Subject: Robotic finishing cell for small castings

We build special machines for foundries. Our customers still grind and polish tap and valve castings by hand, in dust, and can no longer find people for it. We want to offer them a robotic cell that deburrs, grinds, polishes and fine-sands. We expect to sell 60 a year. The robot is to be our own make, so that we hold the spares.

The castings are up to 120 mm long, with a stem of up to 18 mm and a head of up to 30 mm. Each has a lug to hold it by: 15.5 mm square, 25 mm long, corners rounded to 4 mm, free at both ends. Today's castings weigh under 1 kg, but heavier work will follow, so the robot must carry 20 kg at its hand, whatever grips the part included. It should press with a steady 20 to 50 N.

One operator loads at least 20 castings at a time, at 0.6 to 1.1 m above the floor, while the previous batch is being worked. Sanding paper lasts about half an hour. Nobody should have to go in and change it more than once in an eight-hour shift.

With its doors shut the cell must fit 3.3 m wide, 3.5 m deep and 2.8 m high. The loading place may stand no more than 0.4 m into the aisle. Our truck lifts 4 t. Floors can be 25 mm out of level. The works supply 400 V three-phase at 32 A, air at 6 bar, and dust extraction through 100 mm hoses.

Safety is to ISO 10218-2 and ISO 13855. Where a hand can meet something moving, the limits of ISO/TS 15066 apply.

Each cell should cost us no more than 95,000 euros to build. At this number there is no money for moulds or press tools, and our press brake folds 2.5 m at most.

**Design reasoning**

**The part travels, the tools stay**

Either the arm carries a tool to a clamped casting, or it carries the casting to fixed tools. A 2.2 kW grinding motor weighs 16 kg, most of the 20 kg allowed, and three operations would need a tool changer. So the arm carries the casting. It must turn it any way against a fixed belt, wheel or pad, which takes six axes.

The arm stands on the deck right of the middle, with the belt grinder at the left, the polisher at the rear left and the sander at the rear right. The farthest nest is about 1.3 m from the arm's upright axis. Links of 840 and 890 mm reach 1.83 m to the wrist centre, which leaves room to bend the elbow.

**Two batches and a 0.4 m aisle**

A turntable with two pallets of 840 x 350 mm back to back is the obvious choice. Its corners sweep a radius of 547 mm. With the outer pallet where an operator can reach it, they would come 350 mm into the aisle, and the guard needs another 100 mm.

Two shuttles, one passing over the other, need no swing. Each pallet holds 24 castings. The upper carriage is a bridge that clears the lower nests by 76 mm.

A shuttle has only two positions, so rodless air cylinders do the job more cheaply than servo axes. The light curtain is the hard part. ISO 13855 adds 2,000 mm/s times the stopping time to its distance, or 200 mm for every 0.1 s, and the aisle has no room for that. I keep the least distance of 100 mm and make the shuttles weak and slow instead. A 25 mm bore at 2.5 bar gives 123 N, under the 140 N allowed on a hand, at 250 mm/s. The blow of their moving weight comes on top, so the opening also needs a shutter, which isn't in the model yet. Spring-applied brakes close when the curtain is broken.

The rails and cylinders lie in seats milled into a 12 mm bed. The bed is screwed to its frame, because welding would pull the seats out of true.

**An arm for 20 kg**

The grip point is 186 mm from the J5 axis, so the payload alone loads J5 with 20 x 9.81 x 0.186 = 36 N m. Its motor gives 1.25 x 50 x 0.72 = 45 N m.

J2 decides the materials. I estimate the upper arm at 45 kg, the elbow at 45, the forearm at 18 and the wrist at 7. Stretched out level, the moment is (45 x 0.42 + 45 x 0.9 + 18 x 1.34 + 7 x 1.73 + 20 x 1.94) x 9.81 = 1,320 N m. The motor and its 141 to 1 cycloidal reducer give 12 x 141 x 0.85 = 1,440 N m steadily, and twice that at peak. Another 14 kg at the elbow would use up the margin, so elbow casing, forearm and fork are aluminium A356. Base and turret carry their weight close to J1 and can be plain cast iron. The upper arm is ductile iron.

All six are sand cast. Die casting would need tools that 60 a year cannot pay for. Sand casting asks for 1.5 to 2 degrees of draft and about 3 mm of stock on machined faces. The elbow hood and the cover over the J4 motor are sintered nylon, for the same reason.

The motors of J4, J5 and J6 have 0.4 kW each, which carries their 1.25 N m up to 3,000 rpm; at 4,500 rpm full torque would take 0.6 kW. So J4 turns at 240 degrees a second at most, and J5 and J6 at 360. J6's motor also makes up for J5's turning, so the controller slows the two when they turn together.

The J5 and J6 motors sit in the forearm and drive hypoid gears in the fork, which keeps the wrist slim. Shims set the hypoid gears' mesh and their bearings' preload. Lip seals, and at J5 sealed bearings, keep grit out of the turning joints.

The gripper's fingers have 16 mm square pockets that shut in the casting's lug. Gripper, adapter and fingers weigh about 1.3 kg. Held still, the remaining 18.7 kg pull with 183 N at most along the jaws, against 430 N a jaw.

**Holding the force steady**

An arm held stiffly in position turns a small casting error into a large force. Each tool therefore yields on a low-friction air cylinder behind its own proportional regulator.

At the grinder, the contact wheel and the top wheel share one rocker, so the belt's pull on one largely balances its pull on the other. The belt's levers about the pivot are 334 and 255 mm, which leaves about 80 mm. With 250 N in the belt, that is 20 N m pulling the contact wheel back. The cylinder gives 295 x 0.127 = 37 N m. What remains, over a lever of 215 mm, is about 80 N at the belt, before the rocker's weight and the cutting drag are taken off.

The polisher's whole arm slides on a level rail with its motor, so the drive belt keeps its length. The price is more mass to move. The sander floats on an air slide.

The belt runs at 30 m/s (200 mm wheel, 2,850 rpm) and the polishing wheel's rim at 37 m/s (250 mm).

**Fresh paper behind shut doors**

Half an hour a disc means 16 in a shift. A magazine holds 20, and a lift carries the sander to it. At 100 mm up, the float presses the old disc on a steel skid, and the lift takes it past a knife that stands 0.9 mm ahead of that skid, as in a plane. At 240 mm the pad draws back. At 300 mm it is pressed onto the stack and takes a new hook-and-loop disc.

**A frame for a 2.5 m press brake**

The base is welded from 160 x 80 x 5 tube under an 8 mm deck, with cross members directly under the arm's foot bolts. Ten feet, rated at 800 kg each, adjust 30 mm either way.

The enclosure is 2 and 3 mm sheet, laser-cut and folded, which needs no special tools. The longest fold is 2,179 mm, on the columns' corners. The roof spans 2,900 mm, so each strip of it is two panels of 1,450. Welded frames are never exact, so the wall panels are 4 mm smaller than their openings and are screwed on through slots and over packers.

Tool motors, bearings, rails, cylinders, cycloidal reducers and hypoid sets are bought. We build the servo motors from bought stators, rotors, brakes and encoders. So the arm is our own make, but its bought parts, and the bought robot controller, must be stocked as spares.

**Cables, air and stopping**

Arm cables rise through the hollow J1. Those for elbow and wrist run on inside the upper arm and loop back round J3. The wrist motors' leads pass through the hollow J4. The gripper's hoses slide through a conduit and are drawn from a spiral behind the elbow.

Four dust pipes run under the deck to stubs at the rear: one from the grinder's casing, and one from a trough under each tool. Emergency stop and door locks share one relay. It stops the arm and vents the air at once, and frees the doors after 5 s, when the tools should have stopped.

**Building and servicing it**

The base is welded and coated first. Then come arm, table, grinder, polisher and sander, and after them columns, front, roof frame, walls, doors and roof panels.

The grinder's wheels all hang from one side, and the casing's slits are open toward its door, so an endless belt slips on edgewise. The forearm comes off forward on ten studs and lays the wrist motors bare.

**Check against the brief**

- Size: met. 2.98 m wide over the door handles, 3.15 m deep over table and main switch, and 2.51 m high with the feet fully out.
- Aisle: met, 325 mm.
- Mass: estimated at 3 t, to be weighed.
- Floor: met, 30 mm of adjustment.
- Batch and loading height: met. 24 castings, with nest tops at 770 and 913 mm. Grooves of 20 and 32 mm take the 18 mm stem and 30 mm head, and rows 196 mm apart the 120 mm length.
- Payload: to be tested. J2 and J5 hold 20 kg in the static sums above, J2 with 8% in hand, but these leave out the moving load and a heavy casting whose weight lies beside its lug. J2's margin also rests on estimated weights. Before release the sums must be redone with the model's weights, full acceleration and the farthest centre of gravity.
- Force of 20 to 50 N: to be tested. At the belt, a 10% change in tension shifts the force by about 9 N. At the polisher, 20 N needs only 0.25 bar, close to the rail's friction. If the force strays too far, the belt tensioner needs a precision regulator of its own, and the polisher a rail with less drag.
- Paper: 20 discs for 16 needed. Peeling is to be tested.
- Supply: met. 11 kW draws about 20 A at a power factor of 0.8. Air and extraction connect as asked.
- Safety: the full ISO 13855 distance is missed. The nearest nests stop 101 mm behind the curtain, with nothing added for the stopping time. The case rests on low force and quick brakes, and must be measured and assessed. A shutter must therefore close the loading opening before a shuttle moves, with a guard lock that holds it until both stand; it may use the 75 mm left in the aisle, and needs slots too narrow for a finger, because the extractor draws the cell's air in there. The curtain then guards only against the arm, whose own distance is still to be worked out. The tools' run-down within 5 s is to be tested too. Standstill monitors on contact wheel, polishing spindle and sanding spindle must free the doors, not the timer alone, because a wheel runs on if its drive fails to brake or its belt snaps. How the shutter is guided and driven, and where the monitors' sensors and leads go, has still to be worked out. Shutter, monitors and the wheel hoods named below are not yet in the model that follows, and it cannot be released without them. ISO 10218-2 isn't shown either: the whole cell's risk assessment and the performance level of each safety function are still to be worked out.
- Cost: not costed. Air shuttles, sand castings, folded sheet and printed covers serve it, but parts and hours must be added up against the 95,000 euros before release.

Other weak spots remain. The wheels have no hoods, so dust capture depends on the troughs. Contact wheel and polishing wheel must get folded sheet hoods, open only for the casting and the belt's runs and leading down to the troughs, with a side that comes off for a new belt or wheel; the arm's room beside them has to be checked. The base, with the table's pedestal and the dust stubs welded on, is one piece of 2.9 x 3.0 m and travels as a wide load.

design.py (build123d, millimetres) builds the pieces and their assembly, and ends with product, the parts list, where each made piece names the folder of its shop programs. Part 1 of 8:

FILE: design.py
"""Enclosed deburring, grinding and polishing cell: six-axis arm, two-level shuttle table, belt grinder, polisher and sander."""

import functools
import math
from bisect import bisect
from collections import defaultdict
from contextlib import contextmanager
from itertools import accumulate

from build123d import *


both = lambda v: (-v, v)
STEEL, STAINLESS, SHAFT_STEEL, GEAR_STEEL = "mild steel S235", "stainless steel 304", "steel C45", "alloy steel 42CrMo4"
ALUMINIUM, CAST_ALUMINIUM, IRON, DUCTILE_IRON, CASE_STEEL = "aluminium 6061-T6", "aluminium A356", "cast iron", "ductile iron", "case-hardening steel 16MnCr5"
YELLOW, LIME, OCHRE, WHITE, GREY = "#f4dc0c paint", "#d3ea0a paint", "#c8960a paint", "#eef3ee paint", "#9c8878 paint"
BLUE_GREY, GREEN_GREY, DARK, BLACK = "#8fb0b8 paint", "#4c7462 paint", "#2c3436 paint", "#141618 paint"
ANODISED, BRIGHT, BLACKENED = "anodised aluminium", "bright steel", "blackened steel"

PITCH = {3: 0.5, 4: 0.7, 5: 0.8, 6: 1, 8: 1.25, 10: 1.5, 12: 1.75, 16: 2}
CLEARANCE = {3: 3.4, 4: 4.5, 5: 5.5, 6: 6.6, 8: 9, 10: 11, 12: 13.5, 16: 17.5}
COUNTERBORE = {3: 6, 4: 8, 5: 10, 6: 11, 8: 15, 10: 18, 12: 20, 16: 26}
CAP_HEAD = {3: (5.5, 2.5), 4: (7, 3), 5: (8.5, 4), 6: (10, 5), 8: (13, 6), 10: (16, 8), 12: (18, 10), 16: (24, 14)}  # across, key
NUT = {6: (10, 5.2, "ISO4032"), 12: (18, 6, "ISO4035")}  # across flats, height, standard
BUTTON_HEAD = {4: (7.6, 2.5), 5: (9.5, 3), 6: (10.5, 4), 8: (14, 5)}
BEARINGS = {"688": (8, 16, 5), "6900": (10, 22, 6), "6004": (20, 42, 12), "6204": (20, 47, 14), "6205": (25, 52, 15), "6808": (40, 52, 7), "6810": (50, 65, 7),
            "71810": (50, 65, 7), "71816": (80, 100, 10), "71820": (100, 125, 13), "RB4010": (40, 65, 10), "51100": (10, 24, 9), "NK10/12": (10, 17, 12)}  # bore, outside, width
SHIM = 0.5  # each shim is picked at assembly, in steps of 0.05, to set a mesh, a preload or an end play
GREASE_PLUG = (8, 1, 8)  # thread, pitch and length
LEAD_IN = 0.5  # chamfer on every turned edge and bearing seat
PLAY = 0.04  # off the shaft of a pilot, a slip fit or a bonded seat
TIGHT = 0.04  # s6 on a shaft whose press fit carries torque, P7 round a large bearing in aluminium
SNUG, SMALL_SNUG = 0.012, 0.008  # k5 on a shaft that carries bearings or keyed hubs, N7 in a housing; and on a shaft of 10 or less
DOWEL_GRIP = 0.02  # off the reamer of a hole that keeps a dowel
RIVET_NUTS = {5: (7, 13), 6: (9, 14)}  # hole and length
GROMMET_HOLE, WIDE_GROMMET_HOLE = 20, 40
STOCK = 3  # on the machined faces of castings
DRAFT = 2  # degrees, on castings

ARM_X, ARM_Y, ARM_Z = 598, 1130, 295
J2_OUT, J2_UP, UPPER_ARM, ELBOW_UP, FOREARM, FLANGE_OUT = 75, 425, 840, 215, 890, 90
POSE = {"J1": 199, "J2": -31, "J3": 45.5, "J4": -90, "J5": 95, "J6": 0}
J1_HOME = 180  # the middle of J1's range faces the belt grinder
ARM_SIDE = -125  # the upper arm's inner face, from the arm's middle plane

# Servo motors: stator outside, bore and stack; lengths along the shaft
MOTORS = {
    "large": dict(stator=115, gap=70, stack=75, hub=35, winding=10, body=134, flange=164, plate=16, pilot=110, front="6205", rear="6204", seal=(25, 40, 7),
                  shaft=20, out=45, brake=(92, 30), encoder=(50, 10), ties=124, tie=5, cap=112, torque=12, mounts=149),
    "small": dict(stator=50, gap=28, stack=40, hub=14, winding=6, body=65, flange=65, plate=10, pilot=24, front="6900", rear="688", seal=(10, 18, 4),
                  shaft=10, out=28, brake=(38, 20), encoder=(24, 8), ties=56, tie=3, cap=49, torque=1.25, mounts=44),
}
MOTORS["medium"] = {**MOTORS["large"], "stack": 35, "torque": 5.6}
SPIGOT = 3
MOTOR_KEY = (6, 6, 32)
MOTOR_KEY_AT, MOTOR_KEY_DEEP = -26, 3.5
FLAT = 0.5  # depth of the flats that drive small gears and brake hubs
SOCKET, SOCKET_AT, PLUG_UP, PLUG_L = (20, 1.5), -36, 27, 75  # thread of a motor's socket, its place on the cap, and its plug, which lies across the cap
# A small motor's cap is shut but for one hole. At J5 and J6 a gland on top grips the lead; at J4, under its low hood, a socket stands on a bulge at the side
GLAND, GLAND_NUT, GLAND_AT, GLAND_RISE, GLAND_L, CAP_WALL = (16, 1.5, 8), (20, 4), -10, 6, 22, 4
CAP_BULGE, J4_SOCKET_Z, J4_PLUG = (28, 32), 94, (15, 42)

# J1: base, hollow cycloidal reducer and spur stage
FOOT, FOOT_THICK, FOOT_BOLTS = 343, 28, 292
BASE_TOP, BASE_DECK, BASE_BACK = 150, 22, -200
INLET_Z, INLET_W, INLET_SCREWS = 66, 208, (48, 96)  # the connector plate; places on it are up and across from its middle
INLET_POWER, INLET_SIGNALS, BATTERY_EARS = (0, 64), (0, -64), 46  # the connectors stand at its ends with their levers outward, the battery between them
AIR_INLET_AT = (-174, 0, 132)  # on top of the box that the plate shuts
GAUGE_HOLES = (152, 90)  # in the foot, for the mastering gauge: it docks the tool flange, which gives all six axes their home again
J1_HUB, J1_CASE, J1_HUB_BOLTS, J1_CASE_BOLTS, J1_BORE = 200, 290, 160, 266, 52
J1_CASE_ANGLES = range(-45, 226, 30)
J1_MODULE, J1_PINION, J1_WHEEL, J1_REDUCER = 2, 24, 86, 36.75
J1_CENTRES, J1_MOTOR_ANGLE = J1_MODULE * (J1_PINION + J1_WHEEL) / 2, 150
J1_WHEEL_Z, J1_WHEEL_BORE, J1_WHEEL_BOLTS, CABLE_TUBE = 228, 60, 74, 48
TURRET_BOTTOM, TURRET_DECK, TURRET_TOP, TURRET_D, GEAR_ROOM = 220, 264, 272, 304, 32
TURRET_FIXTURE = [(115, 66), (0, 133), (-115, -66), (190, 95)]  # holes that hold it down on the mill
SHOULDER_R = 122

# J2 and J3: cycloidal reducers, from their seat on the housing
REDUCERS = {
    "J2": dict(flange=230, thick=24, body=180, sunk=38, face=42, output=150, case_bolts=(208, 12, 10), output_bolts=(116, 9, 12), motor=68, ratio=141),
    "J3": dict(flange=180, thick=20, body=140, sunk=28, face=33, output=116, case_bolts=(161, 12, 8), output_bolts=(88, 8, 10), motor=102, ratio=121),
}
J2_SEAT, J3_SEAT = (ARM_SIDE + REDUCERS[j]["face"] for j in ("J2", "J3"))
J2_MOTOR, J3_MOTOR = J2_SEAT + REDUCERS["J2"]["motor"], J3_SEAT + REDUCERS["J3"]["motor"]

# Upper arm: rows along it (x, front, back, inner, outer, fullness, parting)
ARM_PARTING, ARM_WEB, ARM_RIM = 44, 28, 84
UPPER_ROWS = [(-118, -118, 118, 5, 82, 5, 44), (30, -112, 130, 5, 82, 5, 44), (110, -66, 166, 5, 84, 5, 44), (210, -30, 184, 5, 86, 5, 44), (400, -18, 186, 5, 86, 5, 44),
              (530, -28, 176, 5, 85, 5, 44), (690, -58, 142, 5, 83, 5, 44), (800, -88, 102, 5, 82, 5, 44), (932, -92, 92, 5, 82, 5, 44)]
UPPER_ROOM = [(42, -84, 122, 16, 71, 4, 44), (112, -50, 152, 15, 74, 4, 44), (210, -20, 174, 13, 78, 5, 44), (400, -10, 178, 13, 78, 5, 44), (530, -20, 168, 13, 77, 5, 44), (690, -46, 130, 14, 74, 4, 44), (790, -68, 90, 16, 71, 4, 44)]
ARM_FIXTURE = [(112, -10), (90, 96), (752, -30), (756, 62)]  # holes that hold it down on the mill
CORE_HOLES, CORE_HOLE = ((150, 52), (600, 62)), 38
CABLE_HOLES = ((150, 174), (700, 139))  # in the arm's back edge
ARM_HUBS = {"J2": (0, 150), "J3": (UPPER_ARM, 118)}  # along the arm, and the bolt recess

# Elbow and J4
ELBOW_R, J4_BACK, J4_FRONT, J4_R = 92, 140, 280, 120
J4_PINION_X, J4_OFFSET, J4_PAD, J4_RATIO, J4_PINION_BEARING = 205, 45, 108, 75, "6004"
J4_BORE, J4_FLANGE, J4_BOLTS, J4_GEAR_SEAT, J4_SEAL = 60, 295, 148, 215, (105, 130, 12)
J4_COVER, J4_COVER_D, J4_COVER_BOLTS, J4_MOUTH, J4_KEY, J4_KEY_AT = 12, 208, 197, 186, (10, 8, 40), 188
J4_REAR_SEAL, J4_COVER_NOSE, J4_STUD, J4_GLAND_ROOM = (85, 100, 9), 8, 40, (74, 276)
J4_PINION_SEAT = BEARINGS[J4_PINION_BEARING][2] + 2 * SHIM  # a shim on each side of the bearing sets the pinion's depth
BOX_X, BOX_Z, BOX_W, BOX_H, BOX_PLATE = 222, 122, 124, 190, 10  # the black box on the elbow's left side
HOOD_HOLE, HOOD_LEADS = 25, ((8, 0, -4), (4, -5, 5), (4, 5, 5))  # in its underside: the leads of the motor, the valve board and the valves
SHELF_Y, SHELF_Z, MANIFOLD_X, COUPLERS_X, COUPLER_L = 20, 108, -45, (50, 88), 70
# The gripper's two hoses and its lead are one self-retracting spiral on a guide behind the elbow. They slide in the forearm's conduit, and it pays out 150 for J5's swing
GUIDE_D, GUIDE_END, GUIDE_STUD = 12, (-150, -62, 190), 8
COIL_R, COIL_PITCH, COIL_TURNS, COIL_LINES = 22, 21, 3, ((6, 2), (6, 9), (3, 14.5))  # each line's size, and where the anchor holds it
LOOP_Y, LOOP_R, LOOP_ANGLES = -97, (180, 112), (230, 156, 372)  # the harness's reverse loop round J3: its plane, its two runs, and where it starts, turns and ends
BOARD_W, BOARD_H, BOARD_HOLES, BOARD_T = 70, 50, (60, 40), 1.6
CELL_HOLDER, CELL_PEG, CELL_PEGS = (-26, -5), 2.6, ((2.75, 6), (49.25, -6))  # a holder for one AA cell: its plus pin, and its fixing holes from there

# Forearm and wrist
FOREARM_ROOT, FOREARM_END, ROOT_D, END_D = 318, 720, 160, 138
GEAR_PLATE_X, GEAR_PLATE_D, GEAR_PLATE = 421, 136, 10
GEAR_PLATE_SCREWS = [(0, -59), (-36, 47), (36, 47)]
SCOOP_X, SCOOP_W, HOSE_UP, BULKHEAD = 600, 104, 40, (570, 580)  # the bulkhead parts the gear room from the open scoop
SCOOP_SCREW = (663, -48)  # shuts a tapped hole for a hose clip in the scoop's ledge
SLEEVE, CONDUIT, CONDUIT_HOLE, TUBE_GAP = 15, 25, 30, 0.1  # the tubes round drive shafts and hoses, and what their holes leave for the sealant
WRIST_MOTOR, WRIST_SHAFT = (33, 3), (53, -12)  # y and z, on the J5 side; the J6 side is the same turned over
WRIST_MODULE, WRIST_TEETH, HYPOID_RATIO = 1, 25, 50
WRIST_MESH = 90 + 2 * math.degrees(math.atan2(WRIST_SHAFT[1] - WRIST_MOTOR[1], WRIST_SHAFT[0] - WRIST_MOTOR[0]))  # turns a shaft's gear into mesh
FORK_SCREWS, FORK_ROOT = [(y, z) for y in both(14) for z in both(28)], 24
FORK_ROWS = [(710, -71, 71, -66, 66, 2.3, 0), (750, -71, 71, -56, 56, 3.2, 0), (790, -67, 67, -47, 47, 5, 0), (825, -67, 67, -49, 49, 6, 0), (947, -67, 67, -57, 57, 6, 0)]
FORK_NECK, FORK_GAP, FORK_FACE, FORK_HUB, FORK_ROOM, FORK_COVER_BOLTS, FORK_COVER = 790, 41, 72, 116, 95, 105, 12
PINION_D, PINION_SEAT, PINION_END, COLLAR = 14, 833, 860, (18, 10.5)
THRUST_SEAT, NEEDLE_SEAT = FOREARM_END + 2 * (SHIM + BEARINGS["51100"][2]) + COLLAR[1], PINION_SEAT - 1
# Each pinion's shaft runs in two needle bearings, so that the mesh opens by only 0.06 at the rated torque. Two spacers lie behind them and one between
NEEDLE_STACK = ("Bearing spacer", "Bearing spacer", "Needle bearing", "Bearing spacer", "Needle bearing")
BEARING_SPACER = (NEEDLE_SEAT - THRUST_SEAT - 2 * BEARINGS["NK10/12"][2]) / 3
SHAFT_PINS = ((FOREARM_END + THRUST_SEAT) / 2, PINION_SEAT + 6)
WRIST_HALF, WRIST_BACK, WRIST_NOSE, TRUNNION_BOLTS, RING_WEB, BEVEL_PINS = 39, -40, 72, 28, (62, 68), 46
RING_JOURNAL, BEVEL_ROOM, BEVEL_SEAT, BEVEL_FLAT, BEVEL_HUB = RING_WEB[1] + 0.5, 62, 28, 12, 38
NOSE_D, NOSE_BOLTS, NOSE_SEAL, TAIL_SEAL, HOSE_BORE = 78, 71, (42, 58, 6), (22, 35, 7), 14
WRIST_CAP, UNION_THREAD, UNION_L, UNION_BOLTS = 6, (16, 1.5), 46, 40
TOOL_FLANGE, TOOL_BOLTS, TOOL_PILOT = 63, 50, 31.5  # ISO 9409-1-50-4-M6
ADAPTER, GRIPPER, JAW, JAW_STROKE, JAW_OPEN, JAW_FORCE, FINGER, FINGER_POCKET = 14, (120, 50, 54), (30, 24), 10, 16, 430, 40, 14  # parallel gripper

HALF, DEPTH, DECK, EAVES = 1450, 2700, 270, 2455
DECK_PLATE, BEAM_W, BEAM_H, BEAM_WALL, FOOT_PAD = 8, 80, 160, 5, 20
BEAM_TOP, BEAM_BOTTOM = DECK - DECK_PLATE, DECK - DECK_PLATE - BEAM_H
CROSS_BEAMS = (-HALF + BEAM_W / 2, -ARM_X, 0, ARM_X, HALF - BEAM_W / 2)
FEET_X, STUD_INSIDE, STUD_HOLE = (-1380, -ARM_X, ARM_X, 1380), 50, 20  # a foot's stud stands up into its beam, and goes 30 each way
FEET = [(x, y) for x in FEET_X for y in (BEAM_W / 2, DEPTH - BEAM_W / 2)] + [(x, DEPTH / 2) for x in both(ARM_X)]
POST, ROOF_BEAM, POST_WALL, ROOF_WALL, POST_CAP = 150, 120, 4, 5, 10
INSIDE, WALL_H = HALF - POST, EAVES - ROOF_BEAM - DECK
PANEL_PITCH, PANEL_DEEP, SKIN, PLATE = 520, 40, 2, 3
FIT_GAP, SLOT = 4, 6  # what is folded stands this far clear of the welded frame, on slots with this travel and on packers; the gaps are sealed with mastic
PANEL_W, PANEL_H, PANEL_SCREWS = PANEL_PITCH - FIT_GAP, WALL_H - FIT_GAP, (190, 22)
ROOF_PANELS, ROOF_LIP, RIB_PITCH, HEADER, DOUBLER = 5, 25, 270, 80, 375
BAY, COLUMN_DEEP, COLUMN_JAMB, CORNER, COLUMN_X = 925, 170, 30, 70, 1155
# A column's shell is its door. A piano hinge lies in the seam beside the front, and two locks in the side wall hook the free edge to the post
COLUMN_GAP, MOUNTING_PLATE, LOCK_OUT, LOCK_DEEP, LOCK_HOOK, COLUMN_LUG = 3, 3, 64, 22, 36, 15
COLUMN_H, COLUMN_MIDDLE, LOCK_Z = EAVES - DECK - 2 * COLUMN_GAP, (EAVES + DECK) / 2, both(600)
KNUCKLE, KNUCKLE_L, LEAF, LEAF_W, PIANO_L, PIANO_SCREWS = 6, 70, 1.5, 30, 2100, (21.5, 8, 280)  # screws: from the pin, how many, and their pitch
JAMB_X, JAMB_Y, RIB_W, COLUMN_RIBS, COLUMN_SWING = BAY + 5, 10, 35, (300, 1420, 2300), 131.3
SIDE_WALL = COLUMN_DEEP + POST  # where the side panels begin
DOOR_POST = SIDE_WALL + 2 * PANEL_PITCH
DOOR_W, DOOR_H, DOOR_GAP, DOOR_WINDOW, DOOR_WINDOW_Z = 1030, 2045, 5, (600, 840), 1710
DOOR_TUBE, DOOR_RAIL_Z, GUARD_IN = (50, 30), 1130, 34  # the frame that is welded into a door's pan, and the lock's tongue from its post
STILE_X, STILE_HALF = DOOR_W / 2 + DOOR_GAP - GUARD_IN, DOOR_H / 2 - 2 * SKIN
HINGE_D, HINGE_L, HINGES, HANDLE_Z, HANDLE_L, BOW_L = 16, 100, (560, 2040), 1230, 620, 110
REAR_POSTS = (-720, 380)
LAMPS, LAMP_L = (1490, 2090), 1000

# The front: window, side lights and what the columns carry
SILL, SHOULDER, WINDOW_Z, WINDOW_X, WINDOW_R = 1074, 2041, (1104, 2011), (590, 880), 85
SIDE_LIGHT = [(670, 470), (893, 470), (893, 1830), (670, 1105)]
PANE, PANE_LAP = 6, 14
FRAME_FLANGE, FRAME_SCREWS, SILL_BAR, SILL_CAP, MULLION, MULLION_L = 85, 70, (57, 15), 8, (40, 30, 3), 890  # the front's flanges, and the welded frame behind its sheets
FRAME_EDGE, HIGH_SCREWS = JAMB_X - 2 * FIT_GAP - PLATE, (2100, 2400)  # the flanges' inner faces, and the screws in the window frame
LOW_SCREWS = (1822, COLUMN_MIDDLE, *(2 * COLUMN_MIDDLE - z for z in (1822, *HIGH_SCREWS)))  # and in the side frames: the jambs are one piece, the left one upside down
MULLION_LEAN = math.degrees(math.atan2(WINDOW_X[1] - WINDOW_X[0], WINDOW_Z[1] - WINDOW_Z[0]))
VENT, VENT_HOLE, FAN_Z, LEFT_VENT_Z, RIGHT_VENT_Z = 204, 176, 1950, 1010, 520
RECESS, RECESS_Z, RECESS_DEEP = (292, 394), 607, 130
SIGN, SIGN_Z, SCREEN, SCREEN_Z, BUTTON_Z, BUTTON_PITCH = (200, 297), 1565, (270, 208), 1247, 1091, 58
LOCKER_DEEP, LOCKER_Z = 450, (820, 1065)  # the columns' feet, which house controller and transformer
LOCKER_X, LOCKER_Y, LOCKER_FOOT, DROP_Y, DROP = 1110, 420, 30, 120, (240, 60, 20)
RISERS = {"arm": (1010, 1130), "sander": (462, 2040), "grinder": (-950, 1500), "polisher": (-680, 1800), "table": (160, 250)}  # holes in the deck
RISER_HOLE, DUST_AT = 70, (-1080, 1160)
TROUGHS = [(-330, DUST_AT[1], 0), (-470, 1500, 35), (251, 1852, -35)]  # under belt, wheel and pad; the extractor draws the cell's air down through them, and in at the loading opening
DUST_PIPES = [spot[:2] for spot in (DUST_AT, *TROUGHS)]  # each runs back under the deck and out through the rear beam
DUST_PORT, DUST_WALL, DUST_HOLE, DUST_Z, DUST_STUB = 100, 2, 102, BEAM_BOTTOM + BEAM_H / 2, 80  # the extractor's 100 mm hoses are clipped on the stubs, behind the cell
DUST_LIE = (DUST_HOLE - DUST_PORT) / 2 - 0.1  # a pipe lies to one side of its hole, where it is tacked
DUST_SPIGOT, DUST_SLIP = 95, 30  # the grinder's duct, and how far it slips into its riser
LEAD_THROUGH = EAVES - 150  # where the lamps' and guard switches' leads leave the columns

# Shuttle table
TABLE_HALF, TABLE_FRONT, TABLE_BACK, BED_Z, BED, SEAT_DEEP = 645, -323, 600, 618, 12, 2
BED_TOP, BED_HALF, APRON_Z, LEG, LEG_X, LEG_Y = BED_Z + BED, 580, (589, 687), 60, 440, (100, 480)
RIM_POST, RIM_POSTS = 25, [(x, -272) for x in both(70)]
SEAT_Z, SIDE_X, SIDE_H = BED_TOP - SEAT_DEEP, BED_HALF - 28, 80  # the rails and cylinders lie in seats that are milled in one set-up
SKIRT_HALF, SKIRT_FRONT, BED_SCREWS = 622, -200, (-130, 80, 290, 500)
RAIL_L, SHORT_RAIL, RAIL_PITCH, RAIL_H, BLOCK_HOLES, BLOCK_SPAN = 660, 240, 60, 30, (36, 32), 180  # profile rail 20
# When they are out, both shuttles stand 100 or more behind the light curtain's beams, which ISO 13855 asks at the least. They are also weak and slow:
# 123 N, under the 140 N that ISO/TS 15066 allows on a hand. The blow of their moving weight comes on top, so a shutter must still close the opening before they move
TRACK_Y, SHUTTLE_BORE, SHUTTLE_BAR, SHUTTLE_SPEED = 200, 25, 2.5, 250
SHUTTLE_FORCE = round(SHUTTLE_BAR / 10 * math.pi * SHUTTLE_BORE**2 / 4)
SHUTTLES = {"lower": dict(rails=300, rail=720, cylinder=0, stroke=460, end=-1), "upper": dict(rails=472.5, rail=RAIL_L, cylinder=400, stroke=260, end=1)}  # end: where it stands
SLIDER, SLIDER_TOP, DOG, DOG_ROOM = 140, 70, (24, 40, 13), (36, 40.2, 5)  # a dog on each rodless cylinder's slider drives its carriage, and is free across and up and down
SAFETY_VALVE, BRAKE_VALVE_AT = (60, 110, 70), (345, TRACK_Y)  # one exhausts the cylinders; another, under the bed, the brakes
RISER, CARRIAGE_L, CARRIAGE, BRIDGE_TOP, BRIDGE_HALF = 45, 260, 15, 861, 510
RISER_TOP = SEAT_Z + RAIL_H + RISER
PALLET, PALLET_OUT, PALLET_PINS, PALLET_SCREWS = (840, 350, 20), 52, 340, 294
NEST_ROWS, NEST_PITCH, NESTS, NEST_L = (-336, -140, 56, 252), 52, 6, 330
NEST_PAIR = 84
CHEEK_TOP, CHEEK_FLANGE, CURTAIN_L = (-112, 1058), 35, 390
TOP_CURTAIN_L, TOP_CURTAIN_AT, TOP_CURTAIN_IN, TOP_CURTAIN_FEET = 150, (-28, 1049), 73, (-44, 0)  # it watches the way over the long bars' ends, on to under the sill
BUTTON_BOX, BUTTON_BOX_AT = (80, 150, 100), (-90, 895)

# Belt grinder; wheels: x, z and diameter
GRINDER_X, GRINDER_Y, GRINDER_Z, GRINDER_PLATE, GRINDER_HOOD = (-1290, -858), (1040, 1610), (495, 1589), 1300, 160
WHEELS = {"top": (-494, 1357, 100), "tension": (-1130, 1470, 100), "drive": (-1100, 755, 200), "contact": (-458, 945, 200)}
TYRE, WHEEL_W, BELT_W, BELT_T, CARRIER = 8, 40, 30, 1, 40
PIVOT, ARM_BAR, ROCKER, ROCKER_SWING, ROCKER_GAP, WASHER, PIVOT_L = (-555, 1160), 90, 16, 20, 2, 3, 60
ROCKER_HUB, HUB_SEAT, BUSH_L, PIVOT_NUT = PIVOT_L - 2 * WASHER - SHIM - 0.2, 32, 12, 6  # the pivot screw leaves the hub free; a bush at each end keeps the wheels square to the belt
CROWN = 1  # on the diameters of drive and small wheels, to track the belt
TENSION, TENSION_AT, TENSION_AXLE = 75, 25, 40  # the tensioner's stroke, where in it a new belt is taut, and the axle's place on its table
# The tension wheel's axle stands on a lever beside that table. A screw tilts it to track the belt, 0.8 degrees a turn and 3 each way, and a set screw locks it
TABLE_W, TRACKER, TRACKER_PIVOT, TRACKER_SCREW, TRACKER_LOCK, TRACKER_LUG, TRACKER_GAP = 96, (30, 25), 10, -62, -36, 16, 4
TRACKER_Y = (TABLE_W + TRACKER[0]) / 2
CATCHER, CATCHER_AT, CATCHER_SCREWS = (136, 50, 70), (1220, 1538), ((-55, 55), (-6, 14))  # inside, over the upper slot: it keeps a broken belt from whipping out
MOTOR_HATCH, MOTOR_HATCH_AT = (300, 320), (-1090, 760)  # in the casing's back
SIDE_COVER, SIDE_COVER_AT, SERVICE_COVER, COVER_LAP = (165, 620), (1140, 1100), (300, 240), 30
CYLINDER_EYES, JAMB, GRINDER_HINGES = ((-800, 1075), (-562, 1032)), 30, (1045, 1450)
GRINDER_DOOR_SWING, DOOR_SWING = 117, 181
MOTOR_SPIGOT, MOTOR_BOLTS, MOTOR_SHAFT = 95, 115, (24, 50)  # IEC 90 B14
FLOAT = 30  # stroke of the tool floats

# Polisher and sander cabinets: place, turn, depth, and the heights of ledge, brow and top
CABINET_W, LEDGE, LEDGE_HOLE, BROW_BACK = 600, 50, (-60, 90), 170
CABINETS = {"Polisher": dict(at=(-357, 1732), turn=35, deep=680, ledge=1223, brow=1620, top=1820), "Sander": dict(at=(460, 1932), turn=-35, deep=480, ledge=1025, brow=1810, top=1990)}
SPINDLE_Y, SPINDLE_Z, POLISH_MOTOR_Y, POLISH_ARM, PULLEY = -300, 1503, 330, (60, 120), 60
POLISH_WHEEL, POLISH_WHEEL_X, ARBOR, HOUSING_BOLTS = (250, 32), -208, 20, 92
POLISH_RAIL_Y, POLISH_BLOCKS, FLOAT_POSTS = 140, (-75, 45), (50, 235)
MOTOR_PLATE, MOTOR_SLOTS, MOTOR_SLIDE, SPOT_FACE, PULLEY_X, PULLEY_W, PULLEY_HUB = (230, 140, 12), (90, 35), 20, 0.5, 7, 32, (40, 16)  # the motor slides, to fit and tension the belt
SANDER_Z, SANDER_LOW, SANDER_RAIL, SANDER_LIFT, SANDER_OUT, PAD, PAD_X = 1470, -110, 100, 215, 185, 125, -125
SANDER_HOSES, SANDER_CONDUIT = (-20, 1400), (262, 1105)  # where they leave the cabinet's front
COVERS_X, COVERS_Z = -120, (810, 1170)  # on its pedestal and its hood
# The pad sands at the foot of the lift. To lose its disc it rises to the first switch, where the float presses the disc on a skid, and on past a knife that stands 0.9 ahead of that skid,
# as a plane's iron does. At the second switch the float draws back, and at the top the pad is pressed onto the stack
LIFT, LIFT_BORE, LIFT_DOG, PEEL_FROM, PEEL_TO, STACK, STACK_X, CUP_BORE = 300, 40, 48, 100, 240, 20, PAD_X - 8, PAD + 5
DISC, SKID_X, SKID_W, SKID_THICK, THROAT, BLADE_W, BLADE_BEVEL = 1, PAD_X - 6, 29, 16, 7, 28, 20
MAGAZINE_Z, MAGAZINE_BAR, SKID_Z = SANDER_Z + SANDER_LOW + LIFT, (140, 20), SANDER_Z + SANDER_LOW + PAD / 2 + 70
BLADE_X, BLADE_Z, BRACKET_X = SKID_X + DISC - 0.1, SKID_Z + SKID_W + THROAT, STACK_X - STACK - 10 - MAGAZINE_BAR[1]
BACKING, BACKING_X, BACKING_Z = 12, (-200, 170), (1485, 1735)  # the plate behind the hood that ties magazine and peeler to the lift's plate


# ---------------------------------------------------------------- features

WAYS = {"+Z": Rot(0, 0, 0), "-Z": Rot(180, 0, 0), "+X": Rot(0, 90, 0), "-X": Rot(0, -90, 0), "+Y": Rot(-90, 0, 0), "-Y": Rot(90, 0, 0)}
HERE = Location()
PIECES = {}  # name: its entry in product
MAKERS = {}  # name: its function
FEATURES = defaultdict(list)  # name: the features that it was built from, for its programs
SCREW_HOLES = defaultdict(dict)  # name: the holes that the screws of the assembly ask of it
BUILDING = []


def on(x=0, y=0, z=0, way="+Z", spin=0):
    """A place whose z axis points along way."""
    return Pos(x, y, z) * WAYS[way] * Rot(0, 0, spin)


def circle(d, angles, at=HERE, start=0):
    """Places on a bolt circle: so many, evenly spaced, or at the angles listed."""
    angles = [360 * k / angles for k in range(angles)] if isinstance(angles, int) else angles
    return [at * Rot(0, 0, start + a) * Pos(d / 2, 0) for a in angles]


def grid(xs, ys, at=HERE):
    return [at * Pos(x, y) for x in xs for y in ys]


def register(name, entry, build):
    @functools.cache
    def maker():
        BUILDING.append(name)
        part = build()
        BUILDING.pop()
        return part

    maker.piece = name
    PIECES[name], MAKERS[name] = entry, maker
    return maker


def title(function):
    return function.__name__[5:].replace("_", " ").capitalize()


def made(material, finish, **more):
    return lambda build: register(title(build), {"folder": build.__name__[5:], "material": material, "finish": finish, **more}, build)


def bought(sold_as, finish, material, grams, **more):
    return lambda build: register(title(build), {"bought": sold_as, "finish": finish, "material": material, "grams": grams, **more}, build)


def feature(kind, **sizes):
    if BUILDING:
        FEATURES[BUILDING[-1]].append({"kind": kind, **sizes})


def outline(points):
    """A face through (x, y) corners; a third number rounds that corner."""
    corners, ends, edges = [Vector(*p[:2]) for p in points], [], []
    for before, here, after, p in zip(corners[-1:] + corners, corners, corners[1:] + corners[:1], points):
        back, ahead, radius = (before - here).normalized(), (after - here).normalized(), p[2] if len(p) > 2 else 0
        half = math.radians(back.get_angle(ahead) / 2)
        ends.append([here + way * (radius / math.tan(half)) for way in (back, ahead)])
        if radius:
            edges.append(Edge.make_three_point_arc(ends[-1][0], here + (back + ahead).normalized() * (radius / math.sin(half) - radius), ends[-1][1]))
    edges += [Edge.make_line(a[1], b[0]) for a, b in zip(ends, ends[1:] + ends[:1]) if (a[1] - b[0]).length > 1e-6]
    return Face(Wire(edges))


def oblong(w, h, radius=0, x=0, y=0):
    return [(x + sx * w / 2, y + sy * h / 2, radius) for sx, sy in ((-1, -1), (1, -1), (1, 1), (-1, 1))]


def prism(points, z0, z1, at=HERE, mode=Mode.ADD):
    add(at * Pos(0, 0, z0) * Solid.extrude(outline(points), (0, 0, z1 - z0)), mode=mode)


def block(xs, ys, zs, at=HERE, mode=Mode.ADD):
    add(at * Solid.make_box(xs[1] - xs[0], ys[1] - ys[0], zs[1] - zs[0], Plane((xs[0], ys[0], zs[0]))), mode=mode)


def cylinder(d, z0, z1, at=HERE):
    return at * Solid.make_cylinder(d / 2, z1 - z0, Plane((0, 0, z0)))


def rod(d, z0, z1, at=HERE, mode=Mode.ADD):
    add([cylinder(d, z0, z1, place) for place in (at if isinstance(at, (list, tuple)) else [at])], mode=mode)


def revolved(points, at=HERE):
    """A solid of revolution about z through (diameter, z) corners."""
    return at * Solid.revolve(Face(Wire.make_polygon([(d / 2, 0, z) for d, z in points])), 360, Axis.Z)


def stepped(steps):
    """The corners of (diameter, from, to) steps; a (diameter, z) pair is a corner as it stands."""
    return [(s[0], z) for s in steps for z in s[1:]]


def turned(outside, inside=(), at=HERE, lead_in=LEAD_IN):
    """A turned body from its outside and inside steps, both listed with z rising; square outer corners get a lead-in."""
    outside, inside = stepped(outside), stepped(inside)
    inside = inside or [(0, outside[0][1]), (0, outside[-1][1])]
    loop, corners = [Vector(d / 2, z) for d, z in outside + inside[::-1]], []
    for before, here, after in zip(loop[-1:] + loop, loop, loop[1:] + loop[:1]):
        a, b = here - before, after - here
        cut = min(lead_in, a.length / 3, b.length / 3)
        square = here.X > 0 and a.normalized().cross(b.normalized()).Z > 0.99 and cut > 0.25
        corners += [here - a.normalized() * cut, here + b.normalized() * cut] if square else [here]
    profile = [(2 * p.X, p.Y) for p in corners]
    add(revolved(profile, at))
    feature("turned", profile=profile, at=at)


def bar(xs, ys, zs, wall=0, along=None, mitre=0):
    """A length of flat bar or, with a wall, of box tube; it runs along its longest side, and its start may be mitred."""
    sizes = [b - a for a, b in (xs, ys, zs)]
    k = sizes.index(max(sizes)) if along is None else "XYZ".index(along)
    centre = [(a + b) / 2 for a, b in (xs, ys, zs)]
    w, h = sizes[(k + 1) % 3], sizes[(k + 2) % 3]
    at = Plane(centre, x_dir=[i == (k + 1) % 3 for i in range(3)], z_dir=[i == k for i in range(3)]).location
    start = -sizes[k] / 2 - w * bool(mitre)
    prism(oblong(w, h, 2 * wall), start, sizes[k] / 2, at)
    if wall:
        prism(oblong(w - 2 * wall, h - 2 * wall, wall), start, sizes[k] / 2, at, Mode.SUBTRACT)
    if mitre:
        block(both(2 * w), both(h), (-2 * w, 0), at * Pos(0, 0, -sizes[k] / 2) * Rot(0, -mitre, 0), Mode.SUBTRACT)
    section = {"type": "box", "w": w, "h": h, "wall": wall, "r": 2 * wall} if wall else {"type": "rect", "w": w, "h": h}
    feature("sawn", axis="XYZ"[k], centre=centre, length=sizes[k], section=section, mitre=mitre)


def round_bar(d, length, wall=0, mitre=0):
    """A length of round bar or tube along z; its start may be mitred."""
    start = -d * bool(mitre)
    rod(d, start, length)
    if wall:
        rod(d - 2 * wall, start, length, mode=Mode.SUBTRACT)
    if mitre:
        block(both(2 * d), both(d), (-2 * d, 0), Rot(0, -mitre, 0), Mode.SUBTRACT)
    feature("sawn", axis="Z", centre=[0, 0, length / 2], length=length, section={"type": "tube", "d": d, "wall": wall} if wall else {"type": "round", "d": d}, mitre=mitre)


def sheet(t, points, flanges=None, at=HERE):
    """Sheet t thick on z = 0, with an anticlockwise outline. flanges: {edge: [(angle, length), ...]}, folded up (+) or down with an inside radius of t;
    sizes run to the sharp corners of the underside."""
    flanges, count = flanges or {}, len(points)
    setback = lambda angle: (2 * t if angle > 0 else t) * math.tan(math.radians(abs(angle) / 2))
    corners = [Vector(*p[:2]) for p in points]
    ways = [(b - a).normalized() for a, b in zip(corners, corners[1:] + corners[:1])]
    backs = [setback(flanges[k][0][0]) if k in flanges else 0 for k in range(count)]
    flat = [c + (ways[k] * backs[k - 1] - ways[k - 1] * backs[k]) / (ways[k - 1].cross(ways[k]).Z or 1) for k, c in enumerate(corners)]
    base = outline([(c.X, c.Y, *p[2:]) for c, p in zip(flat, points)])
    solids, chains = [Solid.extrude(base, (0, 0, t))], []
    for k, legs in flanges.items():
        width = (flat[(k + 1) % count] - flat[k]).length
        place = start = Plane(flat[k], x_dir=(ways[k].Y, -ways[k].X, 0), z_dir=(0, 0, 1)).location
        chain = []
        for (angle, length), following in zip(legs, [*legs[1:], (0, 0)]):
            centre, run = 2 * t if angle > 0 else -t, length - setback(angle) - setback(following[0])
            edge = Face(Wire.make_polygon([(0, 0, 0), (0, width, 0), (0, width, t), (0, 0, t)]))
            solids.append(place * Solid.revolve(edge, abs(angle), Axis((0, 0, centre), (0, -angle, 0))))
            place = place * Pos(0, 0, centre) * Rot(0, -angle, 0) * Pos(0, 0, -centre)
            solids.append(place * Solid.make_box(run, width, t))
            chain.append((angle, run, place))
            place = place * Pos(run, 0, 0)
        chains.append((start, width, chain))
    add([at * s for s in solids])
    feature("sheet", t=t, base=base, chains=chains, at=at)


def disc(t, d):
    """A round blank of sheet."""
    rod(d, 0, t)
    feature("sheet", t=t, base=Face(Wire.make_circle(d / 2)), chains=[], at=HERE)


def pan(t, w, h, depth, edges=(0, 1, 2, 3), at=HERE):
    """A tray about the origin; its edges count anticlockwise from the one at -y."""
    sheet(t, oblong(w, h), {k: [(90, depth)] for k in edges}, at)


def cut_out(points, at=HERE, reach=(-1, 26)):
    """An opening in sheet: an outline, or the diameter of round holes."""
    for place in at if isinstance(at, list) else [at]:
        (prism if isinstance(points, list) else rod)(points, *reach, place, Mode.SUBTRACT)
        feature("opening", shape=points, at=place)


def slotted(d, places):
    """Slots in sheet for screws of this size, each along the x of its place."""
    cut_out(oblong(CLEARANCE[d] + SLOT, CLEARANCE[d], d / 2), places, (-PLATE - 1, 1))


def pocket(at, size, depth, core=0, fit=False):
    """A milled pocket or face whose floor is at; size: a diameter or (w, h, corner radius); core: the hole that is there already. A fit is bored and has a lead-in."""
    if isinstance(size, tuple):
        prism(oblong(*size), 0, depth, at, Mode.SUBTRACT)
    elif fit:
        add(revolved([(0, 0), (size, 0), (size, depth - LEAD_IN), (size + 2 * LEAD_IN, depth), (0, depth)], at), mode=Mode.SUBTRACT)
    else:
        rod(size, 0, depth, at, Mode.SUBTRACT)
    feature("pocket", at=at, size=size, depth=depth, core=core, fit=fit)


def drilled(places, d, depth, ream=False, flat=False):
    """Holes from their mouths inward."""
    places = places if isinstance(places, list) else [places]
    rod(d, -depth, 0, places, Mode.SUBTRACT)
    for at in places:
        feature("hole", at=at, d=d, depth=depth, ream=ream, flat=flat)


def screw_holes(builder):
    """The clearance holes, counterbores, tapped holes and rivet nuts' holes of all the screws that the assembly puts into this piece."""
    name, cuts = BUILDING[-1], []
    solid = builder.part.solids()[0]
    for kind, at, d, depth, more in SCREW_HOLES[name].values():
        if kind == "clear":
            cuts.append(cylinder(CLEARANCE[d], -depth, 0, at))
            if more:
                cuts.append(cylinder(COUNTERBORE[d], 0, more, at))
                feature("hole", at=at * Pos(0, 0, more), d=COUNTERBORE[d], depth=more, ream=False, flat=True)
            feature("hole", at=at, d=CLEARANCE[d], depth=depth, ream=False, flat=False, screw=d, sunk=more)
            continue
        if kind == "nut":
            cuts.append(revolved([(0, 0), (d + 2, 0), (d, -1), (d, -depth), (0, -depth)], at))
            feature("hole", at=at, d=d, depth=depth, ream=False, flat=False, countersink=d + 2)
            continue
        thread, core = depth + 1.5 * more + 0.3, depth + 3 * more + 0.6
        through = not solid.is_inside((at * Pos(0, 0, -core - 0.3 * d - 0.8)).position)
        if through:
            thread = core = core + 0.3 * d + 0.8
        cuts.append(cylinder(d, -thread, 0, at) if through else revolved([(0, 0), (d, 0), (d, -thread), (d - more, -thread), (d - more, -core), (0, -core)], at))
        feature("tapped", at=at, d=d, pitch=more, thread=thread, depth=core, through=through)
    if cuts:
        add(cuts, mode=Mode.SUBTRACT)


def threaded_bore(at, d, pitch, length):
    """A thread in the mouth of a bore that is there already."""
    core = length + 2 * pitch
    add(revolved([(0, 0), (d, 0), (d, -length), (d - pitch, -length), (d - pitch, -core), (0, -core)], at), mode=Mode.SUBTRACT)
    feature("tapped", at=at, d=d, pitch=pitch, thread=length, depth=core, through=False)


def keyway(bore, width, z0, z1):
    """A DIN 6885 keyway on the +x side of a bore."""
    top = bore / 2 + {6: 2.8, 8: 3.3, 10: 3.3}[width]
    block((0, top), both(width / 2), (z0, z1), mode=Mode.SUBTRACT)
    feature("keyway", w=width, to=top, span=(z0, z1))


def d_bore(d, flat, z0, z1, at=HERE):
    """A bore with one flat, at x = flat."""
    add(cylinder(d, z0, z1, at) - at * Solid.make_box(d, d, z1 - z0, Plane((flat, -d / 2, z0))), mode=Mode.SUBTRACT)
    feature("d bore", d=d, flat=flat, span=(z0, z1))


def spur_teeth(module, teeth, z0, z1):
    """Cuts involute teeth, 20 degrees, into a blank; a tooth stands on +x."""
    backlash, pitch = 0.06 * module, module * teeth / 2
    base, root, over = pitch * math.cos(math.radians(20)), pitch - 1.25 * module, pitch + 1.1 * module
    involute = lambda r: math.tan(a := math.acos(min(base / r, 1))) - a
    half_gap = lambda r: math.pi / teeth - (math.pi * module / 2 - backlash) / (2 * pitch) - involute(pitch) + involute(r)
    edges = []
    for k in range(teeth):
        spot = lambda r, side, k=k: Vector(r, 0, z0).rotate(Axis.Z, 360 * (k + 0.5) / teeth + side * math.degrees(half_gap(r)))
        edges += [Edge.make_three_point_arc(spot(over, -1), spot(pitch, -1), spot(root, -1)), Edge.make_line(spot(root, -1), spot(root, 1)),
                  Edge.make_three_point_arc(spot(root, 1), spot(pitch, 1), spot(over, 1)), Edge.make_line(spot(over, 1), spot(over, -1, k + 1))]
    add(Solid.extrude(Face(Wire.make_circle(over + 1, Plane.XY.offset(z0)), [Wire(edges)]), (0, 0, z1 - z0)), mode=Mode.SUBTRACT)
    feature("teeth", module=module, teeth=teeth, span=(z0, z1), backlash=backlash)


def drafted(points, z0, z1, at=HERE):
    """A cast boss that narrows from z0 toward z1."""
    face = outline(points) if isinstance(points, list) else Face(Wire.make_circle(points / 2))
    face = face if (face.normal_at().Z > 0) == (z1 > z0) else -face
    return at * Pos(0, 0, z0) * Solid.extrude_taper(face, (0, 0, z1 - z0), DRAFT)


def drafted_ends(x0, x1):
    """What lies between two cast faces that lean in from the parting plane z = 0."""
    return on(y=400, way="-Y") * Solid.extrude(outline([(x0, 0), (x0 + 4, -160), (x1 - 4, -160), (x1, 0), (x1 - 4, 160), (x0 + 4, 160)]), (0, 0, 800))


# ---------------------------------------------------------------- lofted bodies

def section(x, y0, y1, z0, z1, n, mid, slope, side):
    """The outline across X at x: y0 to y1 wide at height mid, z0 to z1 high. n: 2 an ellipse, 3 full, 6 nearly square; (above, below) if they differ. Both halves lean in from mid by slope, the draft."""
    y, half, edges = (y0 + y1) / 2, (y1 - y0) / 2, []
    for high, power in zip((z1 - mid, z0 - mid), n if isinstance(n, tuple) else (n, n)):
        if abs(high) < 1e-6:
            edges.append(Edge.make_line((x, y1, mid), (x, y0, mid)))
            continue
        lean = min(slope * abs(high), 0.6 * half)
        turns = [k * math.pi / 400 for k in range(401)]
        rise = [abs(math.sin(t)) ** (2 / power) if 0 < k < 400 else 0 for k, t in enumerate(turns)]
        fine = [Vector(x, y + (half - lean * r) * math.copysign(abs(math.cos(t)) ** (2 / power), math.cos(t)), mid + high * r) for t, r in zip(turns, rise)]
        run = [0, *accumulate((b - a).length for a, b in zip(fine, fine[1:]))]
        spots = [(bisect(run, s := run[-1] * k / 12) - 1, s) for k in range(1, 12)]
        points = [fine[0], *(fine[i] + (fine[i + 1] - fine[i]) * ((s - run[i]) / (run[i + 1] - run[i])) for i, s in spots), fine[-1]]
        ways = [Vector(0, -lean, way * high).normalized() * (run[-1] / 12) for way in (1, -1)]
        edges.append(Edge.make_spline(points, ways, parameters=list(range(13)), scale=False))
    return Wire([edges[side < 0], Edge.make_line((x, y0, mid), (x, y1, mid))] if side else edges)


def rounded(s, depth, how):
    """Rows that close the end s over depth: a "dome", a barrel about "y" or "z" (which narrows at its tip, for draft), or "flat" with an edge of that radius."""
    x, y0, y1, z0, z1, n, mid = s
    y, out = (y0 + y1) / 2, []
    for f in (0.12, 0.2, 0.3, 0.4, 0.5, 0.6, 0.7, 0.8, 0.87, 0.93, 0.97, 0.99, 1):
        fy, fz = {"dome": (f, f), "y": (1, f), "z": (f, 1 - (1 - f) ** 4 * 1.3), "flat": (1, 1)}[how]
        edge = abs(depth) * (1 - f) * (how == "flat")
        out.append((x + depth * (1 - math.sqrt(1 - f * f)), y + (y0 - y) * fy + edge, y + (y1 - y) * fy - edge, mid + (z0 - mid) * fz + edge, mid + (z1 - mid) * fz - edge, n, mid))
    return out


def even(rows):
    """Rows at even steps, on curves that pass through the given ones and never overshoot them: a loft through uneven sections bulges."""
    flat = [(*r[:5], *(r[5] if isinstance(r[5], tuple) else (r[5], r[5])), r[6]) for r in rows]
    steps = [math.hypot(b[0] - a[0], max(abs(v - u) for u, v in zip(a[1:5], b[1:5]))) for a, b in zip(flat, flat[1:])]
    rates = [[(v - u) / h for u, v in zip(a, b)] for a, b, h in zip(flat, flat[1:], steps)]
    slopes = [rates[0], *([2 * p * q / (p + q) if p * q > 0 else 0 for p, q in zip(a, b)] for a, b in zip(rates, rates[1:])), rates[-1]]
    out, count = [], min(max(round(sum(steps) / 15), 20), 40)
    for i in range(count):
        s, k = i * sum(steps) / (count - 1), 0
        while k < len(steps) - 1 and s > steps[k]:
            s, k = s - steps[k], k + 1
        t, h = s / steps[k], steps[k]
        r = [(1 + 2 * t) * (1 - t) ** 2 * a + t * (1 - t) ** 2 * h * p + t * t * (3 - 2 * t) * b + t * t * (t - 1) * h * q for a, b, p, q in zip(flat[k], flat[k + 1], slopes[k], slopes[k + 1])]
        out.append((*r[:5], (r[5], r[6]), r[7]))
    return out


def laid(rows, wall, start, end, past):
    rows = [(*r[:5], r[5] if len(r) > 5 else 2.5, r[6] if len(r) > 6 else (r[3] + r[4]) / 2) for r in rows]
    if wall:
        slope = lambda k, i: (rows[min(k + 1, len(rows) - 1)][i] - rows[max(k - 1, 0)][i]) / (rows[min(k + 1, len(rows) - 1)][0] - rows[max(k - 1, 0)][0])
        rows = [(r[0], *(r[i] + wall * math.hypot(1, slope(k, i)) * (1 if i % 2 else -1) for i in range(1, 5)), *r[5:]) for k, r in enumerate(rows)]
    for way, how in ((1, start), (-1, end)):
        first, rest = (rows[0], rows[1:]) if way > 0 else (rows[-1], rows[-2::-1])
        first = (first[0] + way * (wall if how else -past * bool(wall)), *first[1:])
        rows = ((rounded(first, way * max(how[0] - wall, 1), how[1]) if how else [first]) + rest)[::way]
    return even(rows)

def body(rows, wall=0.0, start=None, end=None, side=0, past=1.0, draft=1.5, at=Plane.XY):
    """A smooth solid along X through rows (x, y0, y1, z0, z1, n, mid); n and mid may be left off; mid = z0 (a flat bottom) is for solid bodies with square or dome ends only.
    start, end: (depth, "dome", "y", "z" or "flat") closes that end inside the first or last x, round or with an edge radius, and the next row lies further in than depth; None cuts it square and leaves it open.
    With wall: the room inside, which runs past an open end. side: 1 or -1 gives only what lies above or below mid; a room then reaches 1 past it, so that a half shell is the one less the other. at: where X, Y and Z lie."""
    rows = [(*r[:6], r[6] - side * bool(wall)) for r in laid(rows, wall, start, end, past)]
    near = [(rows[max(k - 1, 0)], rows[min(k + 1, len(rows) - 1)]) for k in range(len(rows))]
    steep = [min(math.hypot(1, max(abs(b[1] - a[1]), abs(b[2] - a[2])) / (b[0] - a[0])), 4) for a, b in near]
    return Solid.make_loft([at * section(*r, math.tan(math.radians(draft)) * s, side) for r, s in zip(rows, steep)])


# ---------------------------------------------------------------- standard parts

def standard(name, entry, build):
    """Registers a standard part the first time that it is asked for, and gives its name."""
    if name not in PIECES:
        register(name, entry, build)
    return name


def screw(kind, d, length):
    """An ISO 4762 cap screw or an ISO 7380 button screw."""
    def build():
        tip = min(0.12 * d, 0.6)
        shank = [(0, -length), (d - 2 * tip, -length), (d, tip - length), (d, 0)]
        across, key = {"cap": CAP_HEAD, "button": BUTTON_HEAD}[kind][d]
        head = {"cap": [(across, 0), (across, 0.9 * d), (0.9 * across, d), (0, d)],
                "button": [(across, 0), (across, 0.1 * d), (0.8 * across, 0.36 * d), (0.45 * across, 0.55 * d), (0, 0.55 * d)]}[kind]
        with BuildPart() as part:
            add(revolved(shank + head))
            with BuildSketch(Plane.XY.offset(head[-1][1])):
                RegularPolygon(key / 2, 6, major_radius=False)
            extrude(amount=-0.45 * d, mode=Mode.SUBTRACT)
        return part.part

    return standard(f"{kind.capitalize()} screw M{d}x{length}", {"bought": f"{dict(cap='ISO4762', button='ISO7380')[kind]} M{d}x{length}"}, build)


def one_way_screw(d, length):
    """Its slot has ramps, so that it can be driven in but not out."""
    def build():
        with BuildPart() as part:
            turned([(d, -length, 0), (2 * d, 0, 0.3 * d), (1.2 * d, 0.6 * d)])
            block(both(d), both(0.12 * d), (0.3 * d, d), mode=Mode.SUBTRACT)
            for turn in (0, 180):
                block((0, d), (0, d), (0, d), Rot(0, 0, turn) * Pos(0, 0, 0.3 * d) * Rot(20, 0, 0), Mode.SUBTRACT)
        return part.part

    return standard(f"One-way screw M{d}x{length}", {"bought": f"one-way security screw M{d} x {length}, pan head", "finish": "zinc steel", "material": "steel", "grams": round(0.0065 * d * d * (length + 2 * d)),
                                                     "threads": [{"male": True, "d": d, "pitch": PITCH[d], "from": [0, 0, 0], "to": [0, 0, -length]}]}, build)


def set_screw(d, length):
    def build():
        tip = min(0.12 * d, 0.6)
        with BuildPart() as part:
            add(revolved([(0, -length), (d - 2 * tip, -length), (d, tip - length), (d, 0), (0, 0)]))
            with BuildSketch():
                RegularPolygon(d / 4, 6, major_radius=False)
            extrude(amount=-0.39 * length, mode=Mode.SUBTRACT)
        return part.part

    return standard(f"Set screw M{d}x{length}", {"bought": f"ISO4026 M{d}x{length}"}, build)


def stud(d, length):
    def build():
        tip = min(0.12 * d, 0.6)
        with BuildPart() as part:
            add(revolved([(0, -length), (d - 2 * tip, -length), (d, tip - length), (d, -tip), (d - 2 * tip, 0), (0, 0)]))
        return part.part

    return standard(f"Stud M{d}x{length}", {"bought": f"ROD M{d}x{length}"}, build)


def hex_nut(d):
    across, height, kind = NUT[d]

    def build():
        with BuildPart() as part:
            with BuildSketch():
                RegularPolygon(across / 2, 6, major_radius=False)
                Circle(d / 2, mode=Mode.SUBTRACT)
            extrude(amount=height)
        return part.part

    return standard(f"Nut M{d}", {"bought": f"{kind} M{d}"}, build)


def shim(bore, outside):
    def build():
        with BuildPart() as part:
            turned([(outside, 0, SHIM)], [(bore, 0, SHIM)], lead_in=0)
        return part.part

    return standard(f"Shim {bore}x{outside}", {"bought": f"shim ring {bore} x {outside} x {SHIM}, from a set in steps of 0.05", "finish": BRIGHT, "material": "spring steel",
                                               "grams": round(0.0062 * (outside**2 - bore**2) * SHIM, 1)}, build)


def packer(thick):
    """Slips round a screw; its slot opens toward -x."""
    def build():
        with BuildPart() as part:
            prism(oblong(24, 24, 3), 0, thick)
            prism(oblong(20, CLEARANCE[6], 3, CLEARANCE[6] / 2 - 10), 0, thick, mode=Mode.SUBTRACT)
        return part.part

    return standard(f"Packer {thick}", {"bought": f"slotted steel packer 24 x 24 x {thick}, from a set in steps of 0.5, picked to fill its gap", "finish": "zinc steel", "material": "steel",
                                        "grams": round(3.7 * thick)}, build)


def rivet_nut(d):
    """Drawn without the collar that setting folds up behind the sheet"""
    hole, length = RIVET_NUTS[d]

    def build():
        with BuildPart() as part:
            turned([(hole, -length, -1), (hole + 2, 0)], [(d, -length, -7), (d + 0.6, -7, 0)])
        return part.part

    return standard(f"Rivet nut M{d}", {"bought": f"blind rivet nut M{d}, countersunk head, knurled, sheet 1.5-4, steel", "finish": "zinc steel", "material": "steel", "grams": round(0.015 * d**3, 1),
                                        "threads": [{"male": False, "d": d, "pitch": PITCH[d], "from": [0, 0, -7], "to": [0, 0, -length]}]}, build)


def dowel(d, length):
    def build():
        with BuildPart() as part:
            turned([(d, 0, length)], lead_in=min(LEAD_IN, d / 10))
        return part.part

    return standard(f"Dowel {d}x{length}", {"bought": f"ISO2338 {d}x{length}"}, build)


def spring_pin(d, length):
    """Drawn as it sits in its drilled hole, from z = 0 down."""
    def build():
        with BuildPart() as part:
            turned([(0.8 * d, -length), (d, 0.2 * d - length, -0.2 * d), (0.8 * d, 0)], [(0.6 * d, -length, 0)], lead_in=0)
            block(both(0.06 * d), (-d, 0), (-length, 0), mode=Mode.SUBTRACT)
        return part.part

    return standard(f"Spring pin {d}x{length}", {"bought": f"slotted spring pin ISO 8752 {d} x {length}, heavy duty", "finish": BLACKENED, "material": "spring steel",
                                                 "grams": round(0.0037 * d * d * length, 1), "flexible": True}, build)


def bearing_rings(size):
    """Registers the two rings of a bearing, and gives their names."""
    bore, outside, width = BEARINGS[size]
    split = bore + 0.32 * (outside - bore)

    def ring(inner, outer):
        with BuildPart() as part:
            turned([(outer, 0, width)], [(inner, 0, width)])
        return part.part

    names = f"Bearing {size} outer ring", f"Bearing {size} inner ring"
    for name, (inner, outer) in zip(names, ((split + 0.2, outside), (bore, split))):
        kind = {"R": f"crossed roller bearing {size} UU", "7": f"angular contact ball bearing {size}, 25 degrees"}.get(size[0], f"ball bearing {size}-2RS")
        entry = {"bought": f"{kind}, {bore} x {outside} x {width}", "finish": BRIGHT, "material": "bearing steel", "grams": round(0.0046 * (outer**2 - inner**2) * width)}
        standard(name, entry, functools.partial(ring, inner, outer))
    return names


def shaft_seal(bore, outside, width):
    """Drawn free: its skin is larger than the housing, and its lip smaller than the shaft."""
    def build():
        with BuildPart() as part:
            middle, lip = (bore + outside) / 2, bore - 0.6
            turned([(outside + 0.2, 0, width)], [(middle, 0), (lip, width / 2), (lip, 0.7 * width), (middle, 0.7 * width), (middle, width)])
        return part.part

    return standard(f"Shaft seal {bore}x{outside}", {"bought": f"radial shaft seal {bore} x {outside} x {width}, NBR", "finish": "black rubber", "material": "rubber NBR",
                                                     "grams": round(0.0012 * (outside**2 - bore**2) * width + 1)}, build)


def grommet(hole, panel):
    """Lines a round hole in a panel that lies on z = 0."""
    bore = hole - (4 if hole < 30 else 6)

    def build():
        with BuildPart() as part:
            turned([(hole, -2), (hole + 2, 0), (hole, 0, panel), (hole + 5, panel, panel + 2)], [(bore, -2, panel + 2)])
        return part.part

    return standard(f"Grommet {hole}x{panel}", {"bought": f"rubber grommet for a {hole} mm hole, {hole} x {bore}, panel {panel} to {panel + 1}", "finish": "black rubber", "material": "rubber NBR",
                                                "grams": round(0.012 * hole * (panel + 6))}, build)


def parallel_key(width, height, length):
    def build():
        with BuildPart() as part:
            with BuildSketch():
                SlotOverall(length, width)
            extrude(amount=height)
        return part.part

    return standard(f"Key {width}x{height}x{length}", {"bought": f"parallel key DIN 6885 A {width} x {height} x {length}", "finish": BRIGHT, "material": "steel C45",
                                                       "grams": round(0.0075 * width * height * length)}, build)


# ---------------------------------------------------------------- servo motors

def motor_levels(m):
    """Along the shaft: the stack's ends, the rear wall's faces, the brake's back and the cap's top."""
    stack = m["plate"] + SPIGOT + m["winding"] + 1
    wall = stack + m["stack"] + m["winding"] + 2
    back = wall + BEARINGS[m["rear"]][2] + 3
    return stack, stack + m["stack"], wall, back, back + m["brake"][1], back + m["brake"][1] + m["encoder"][1] + m["tie"] + 3


def motor_flange(m):
    _, seat, width = BEARINGS[m["front"]]
    top = m["plate"] + SPIGOT
    with BuildPart() as part:
        turned([(m["pilot"] - (2 if m["pilot"] > 50 else 1) * PLAY, -SPIGOT, 0), (m["flange"], 0, m["plate"]), (m["stator"], m["plate"], top)], [(m["seal"][1], -SPIGOT, top - width), (seat - SNUG, top - width, top)])
        screw_holes(part)
    return part.part


def motor_housing(m):
    _, end, wall, back, *_ = motor_levels(m)
    _, seat, width = BEARINGS[m["rear"]]
    with BuildPart() as part:
        turned([(m["body"], m["plate"], back)], [(m["stator"] + PLAY, m["plate"], end), (m["stator"] - 3, end, wall), (seat - SNUG, wall, wall + width), (round(0.875 * seat), wall + width, back)])
        drilled(on(m["brake"][0] / 2 + m["tie"] / 2 + 0.5, 0, back), m["tie"], back - wall)  # for the winding's leads
        screw_holes(part)
    return part.part


def motor_shaft(m):
    start, end, wall, back, brake, _ = motor_levels(m)
    front, rear, top = BEARINGS[m["front"]][0], BEARINGS[m["rear"]][0], m["plate"] + SPIGOT
    keyed, fit = m["shaft"] < front, SNUG if front > 10 else SMALL_SNUG
    nose = [(m["shaft"] + fit, -m["out"], -SPIGOT - 1), (front + fit, -SPIGOT - 1, top)] if keyed else [(front + fit, -m["out"], top)]
    with BuildPart() as part:
        turned(nose + [(1.28 * front, top, start - 3), (m["hub"] + 4, start - 3, start), (m["hub"] - PLAY, start, end), (1.25 * rear, end, wall), (rear + fit, wall, brake + m["encoder"][1] - 2)])
        pocket(on(rear / 2 - FLAT, 0, back + 24, "+X"), (48, 16, 3.5), FLAT + 0.2)  # drives the brake's hub
        if keyed:
            pocket(on(m["shaft"] / 2 - MOTOR_KEY_DEEP, 0, MOTOR_KEY_AT, "+X"), (MOTOR_KEY[2], MOTOR_KEY[0], MOTOR_KEY[0] / 2), MOTOR_KEY_DEEP + 0.2)
        else:
            pocket(on(front / 2 - FLAT, 0, 6 - m["out"], "+X"), (22, 16, 3.5), FLAT + 0.2)
    return part.part


def motor_cap(m, rise=0):
    *_, back, _, top = motor_levels(m)
    top += rise
    turned([(m["body"], back, back + 4), (m["cap"], back + 4, top - 3), (m["cap"] - 6, top)], [(m["cap"] - 4, back, top - m["tie"] - 1), (0, top - m["tie"] - 1), (0, top)])


SMALL_TOP = motor_levels(MOTORS["small"])[-1]
GLAND_SEAT, J4_SOCKET_SEAT = Pos(GLAND_AT, 0, SMALL_TOP + GLAND_RISE), on(0, CAP_BULGE[1], J4_SOCKET_Z, "+Y", 90)


def stator(m):
    start, end, *_ = motor_levels(m)
    with BuildPart() as part:
        turned([(m["stator"] - 6, start - m["winding"], start), (m["stator"], start, end), (m["stator"] - 6, end, end + m["winding"])],
               [(m["gap"] + 3, start - m["winding"], start), (m["gap"], start, end), (m["gap"] + 3, end, end + m["winding"])])
    return part.part


def rotor(m):
    start, end, *_ = motor_levels(m)
    with BuildPart() as part:
        turned([(m["gap"] - 1.2, start, end)], [(m["hub"], start, end)])
        with Locations((0, 0, (start + end) / 2)), PolarLocations(m["gap"] / 2, 8):
            Box(m["gap"] / 8, 1, m["stack"], mode=Mode.SUBTRACT)  # between the magnets
    return part.part


def brake_body(m):
    *_, back, top, _ = motor_levels(m)
    d, bore = m["brake"][0], BEARINGS[m["rear"]][0]
    with BuildPart() as part:
        turned([(d, back, top)], [(1.6 * bore, back, back + 3), (0.7 * d, back + 3, back + 8), (1.6 * bore, back + 8, top)])
        screw_holes(part)
    return part.part
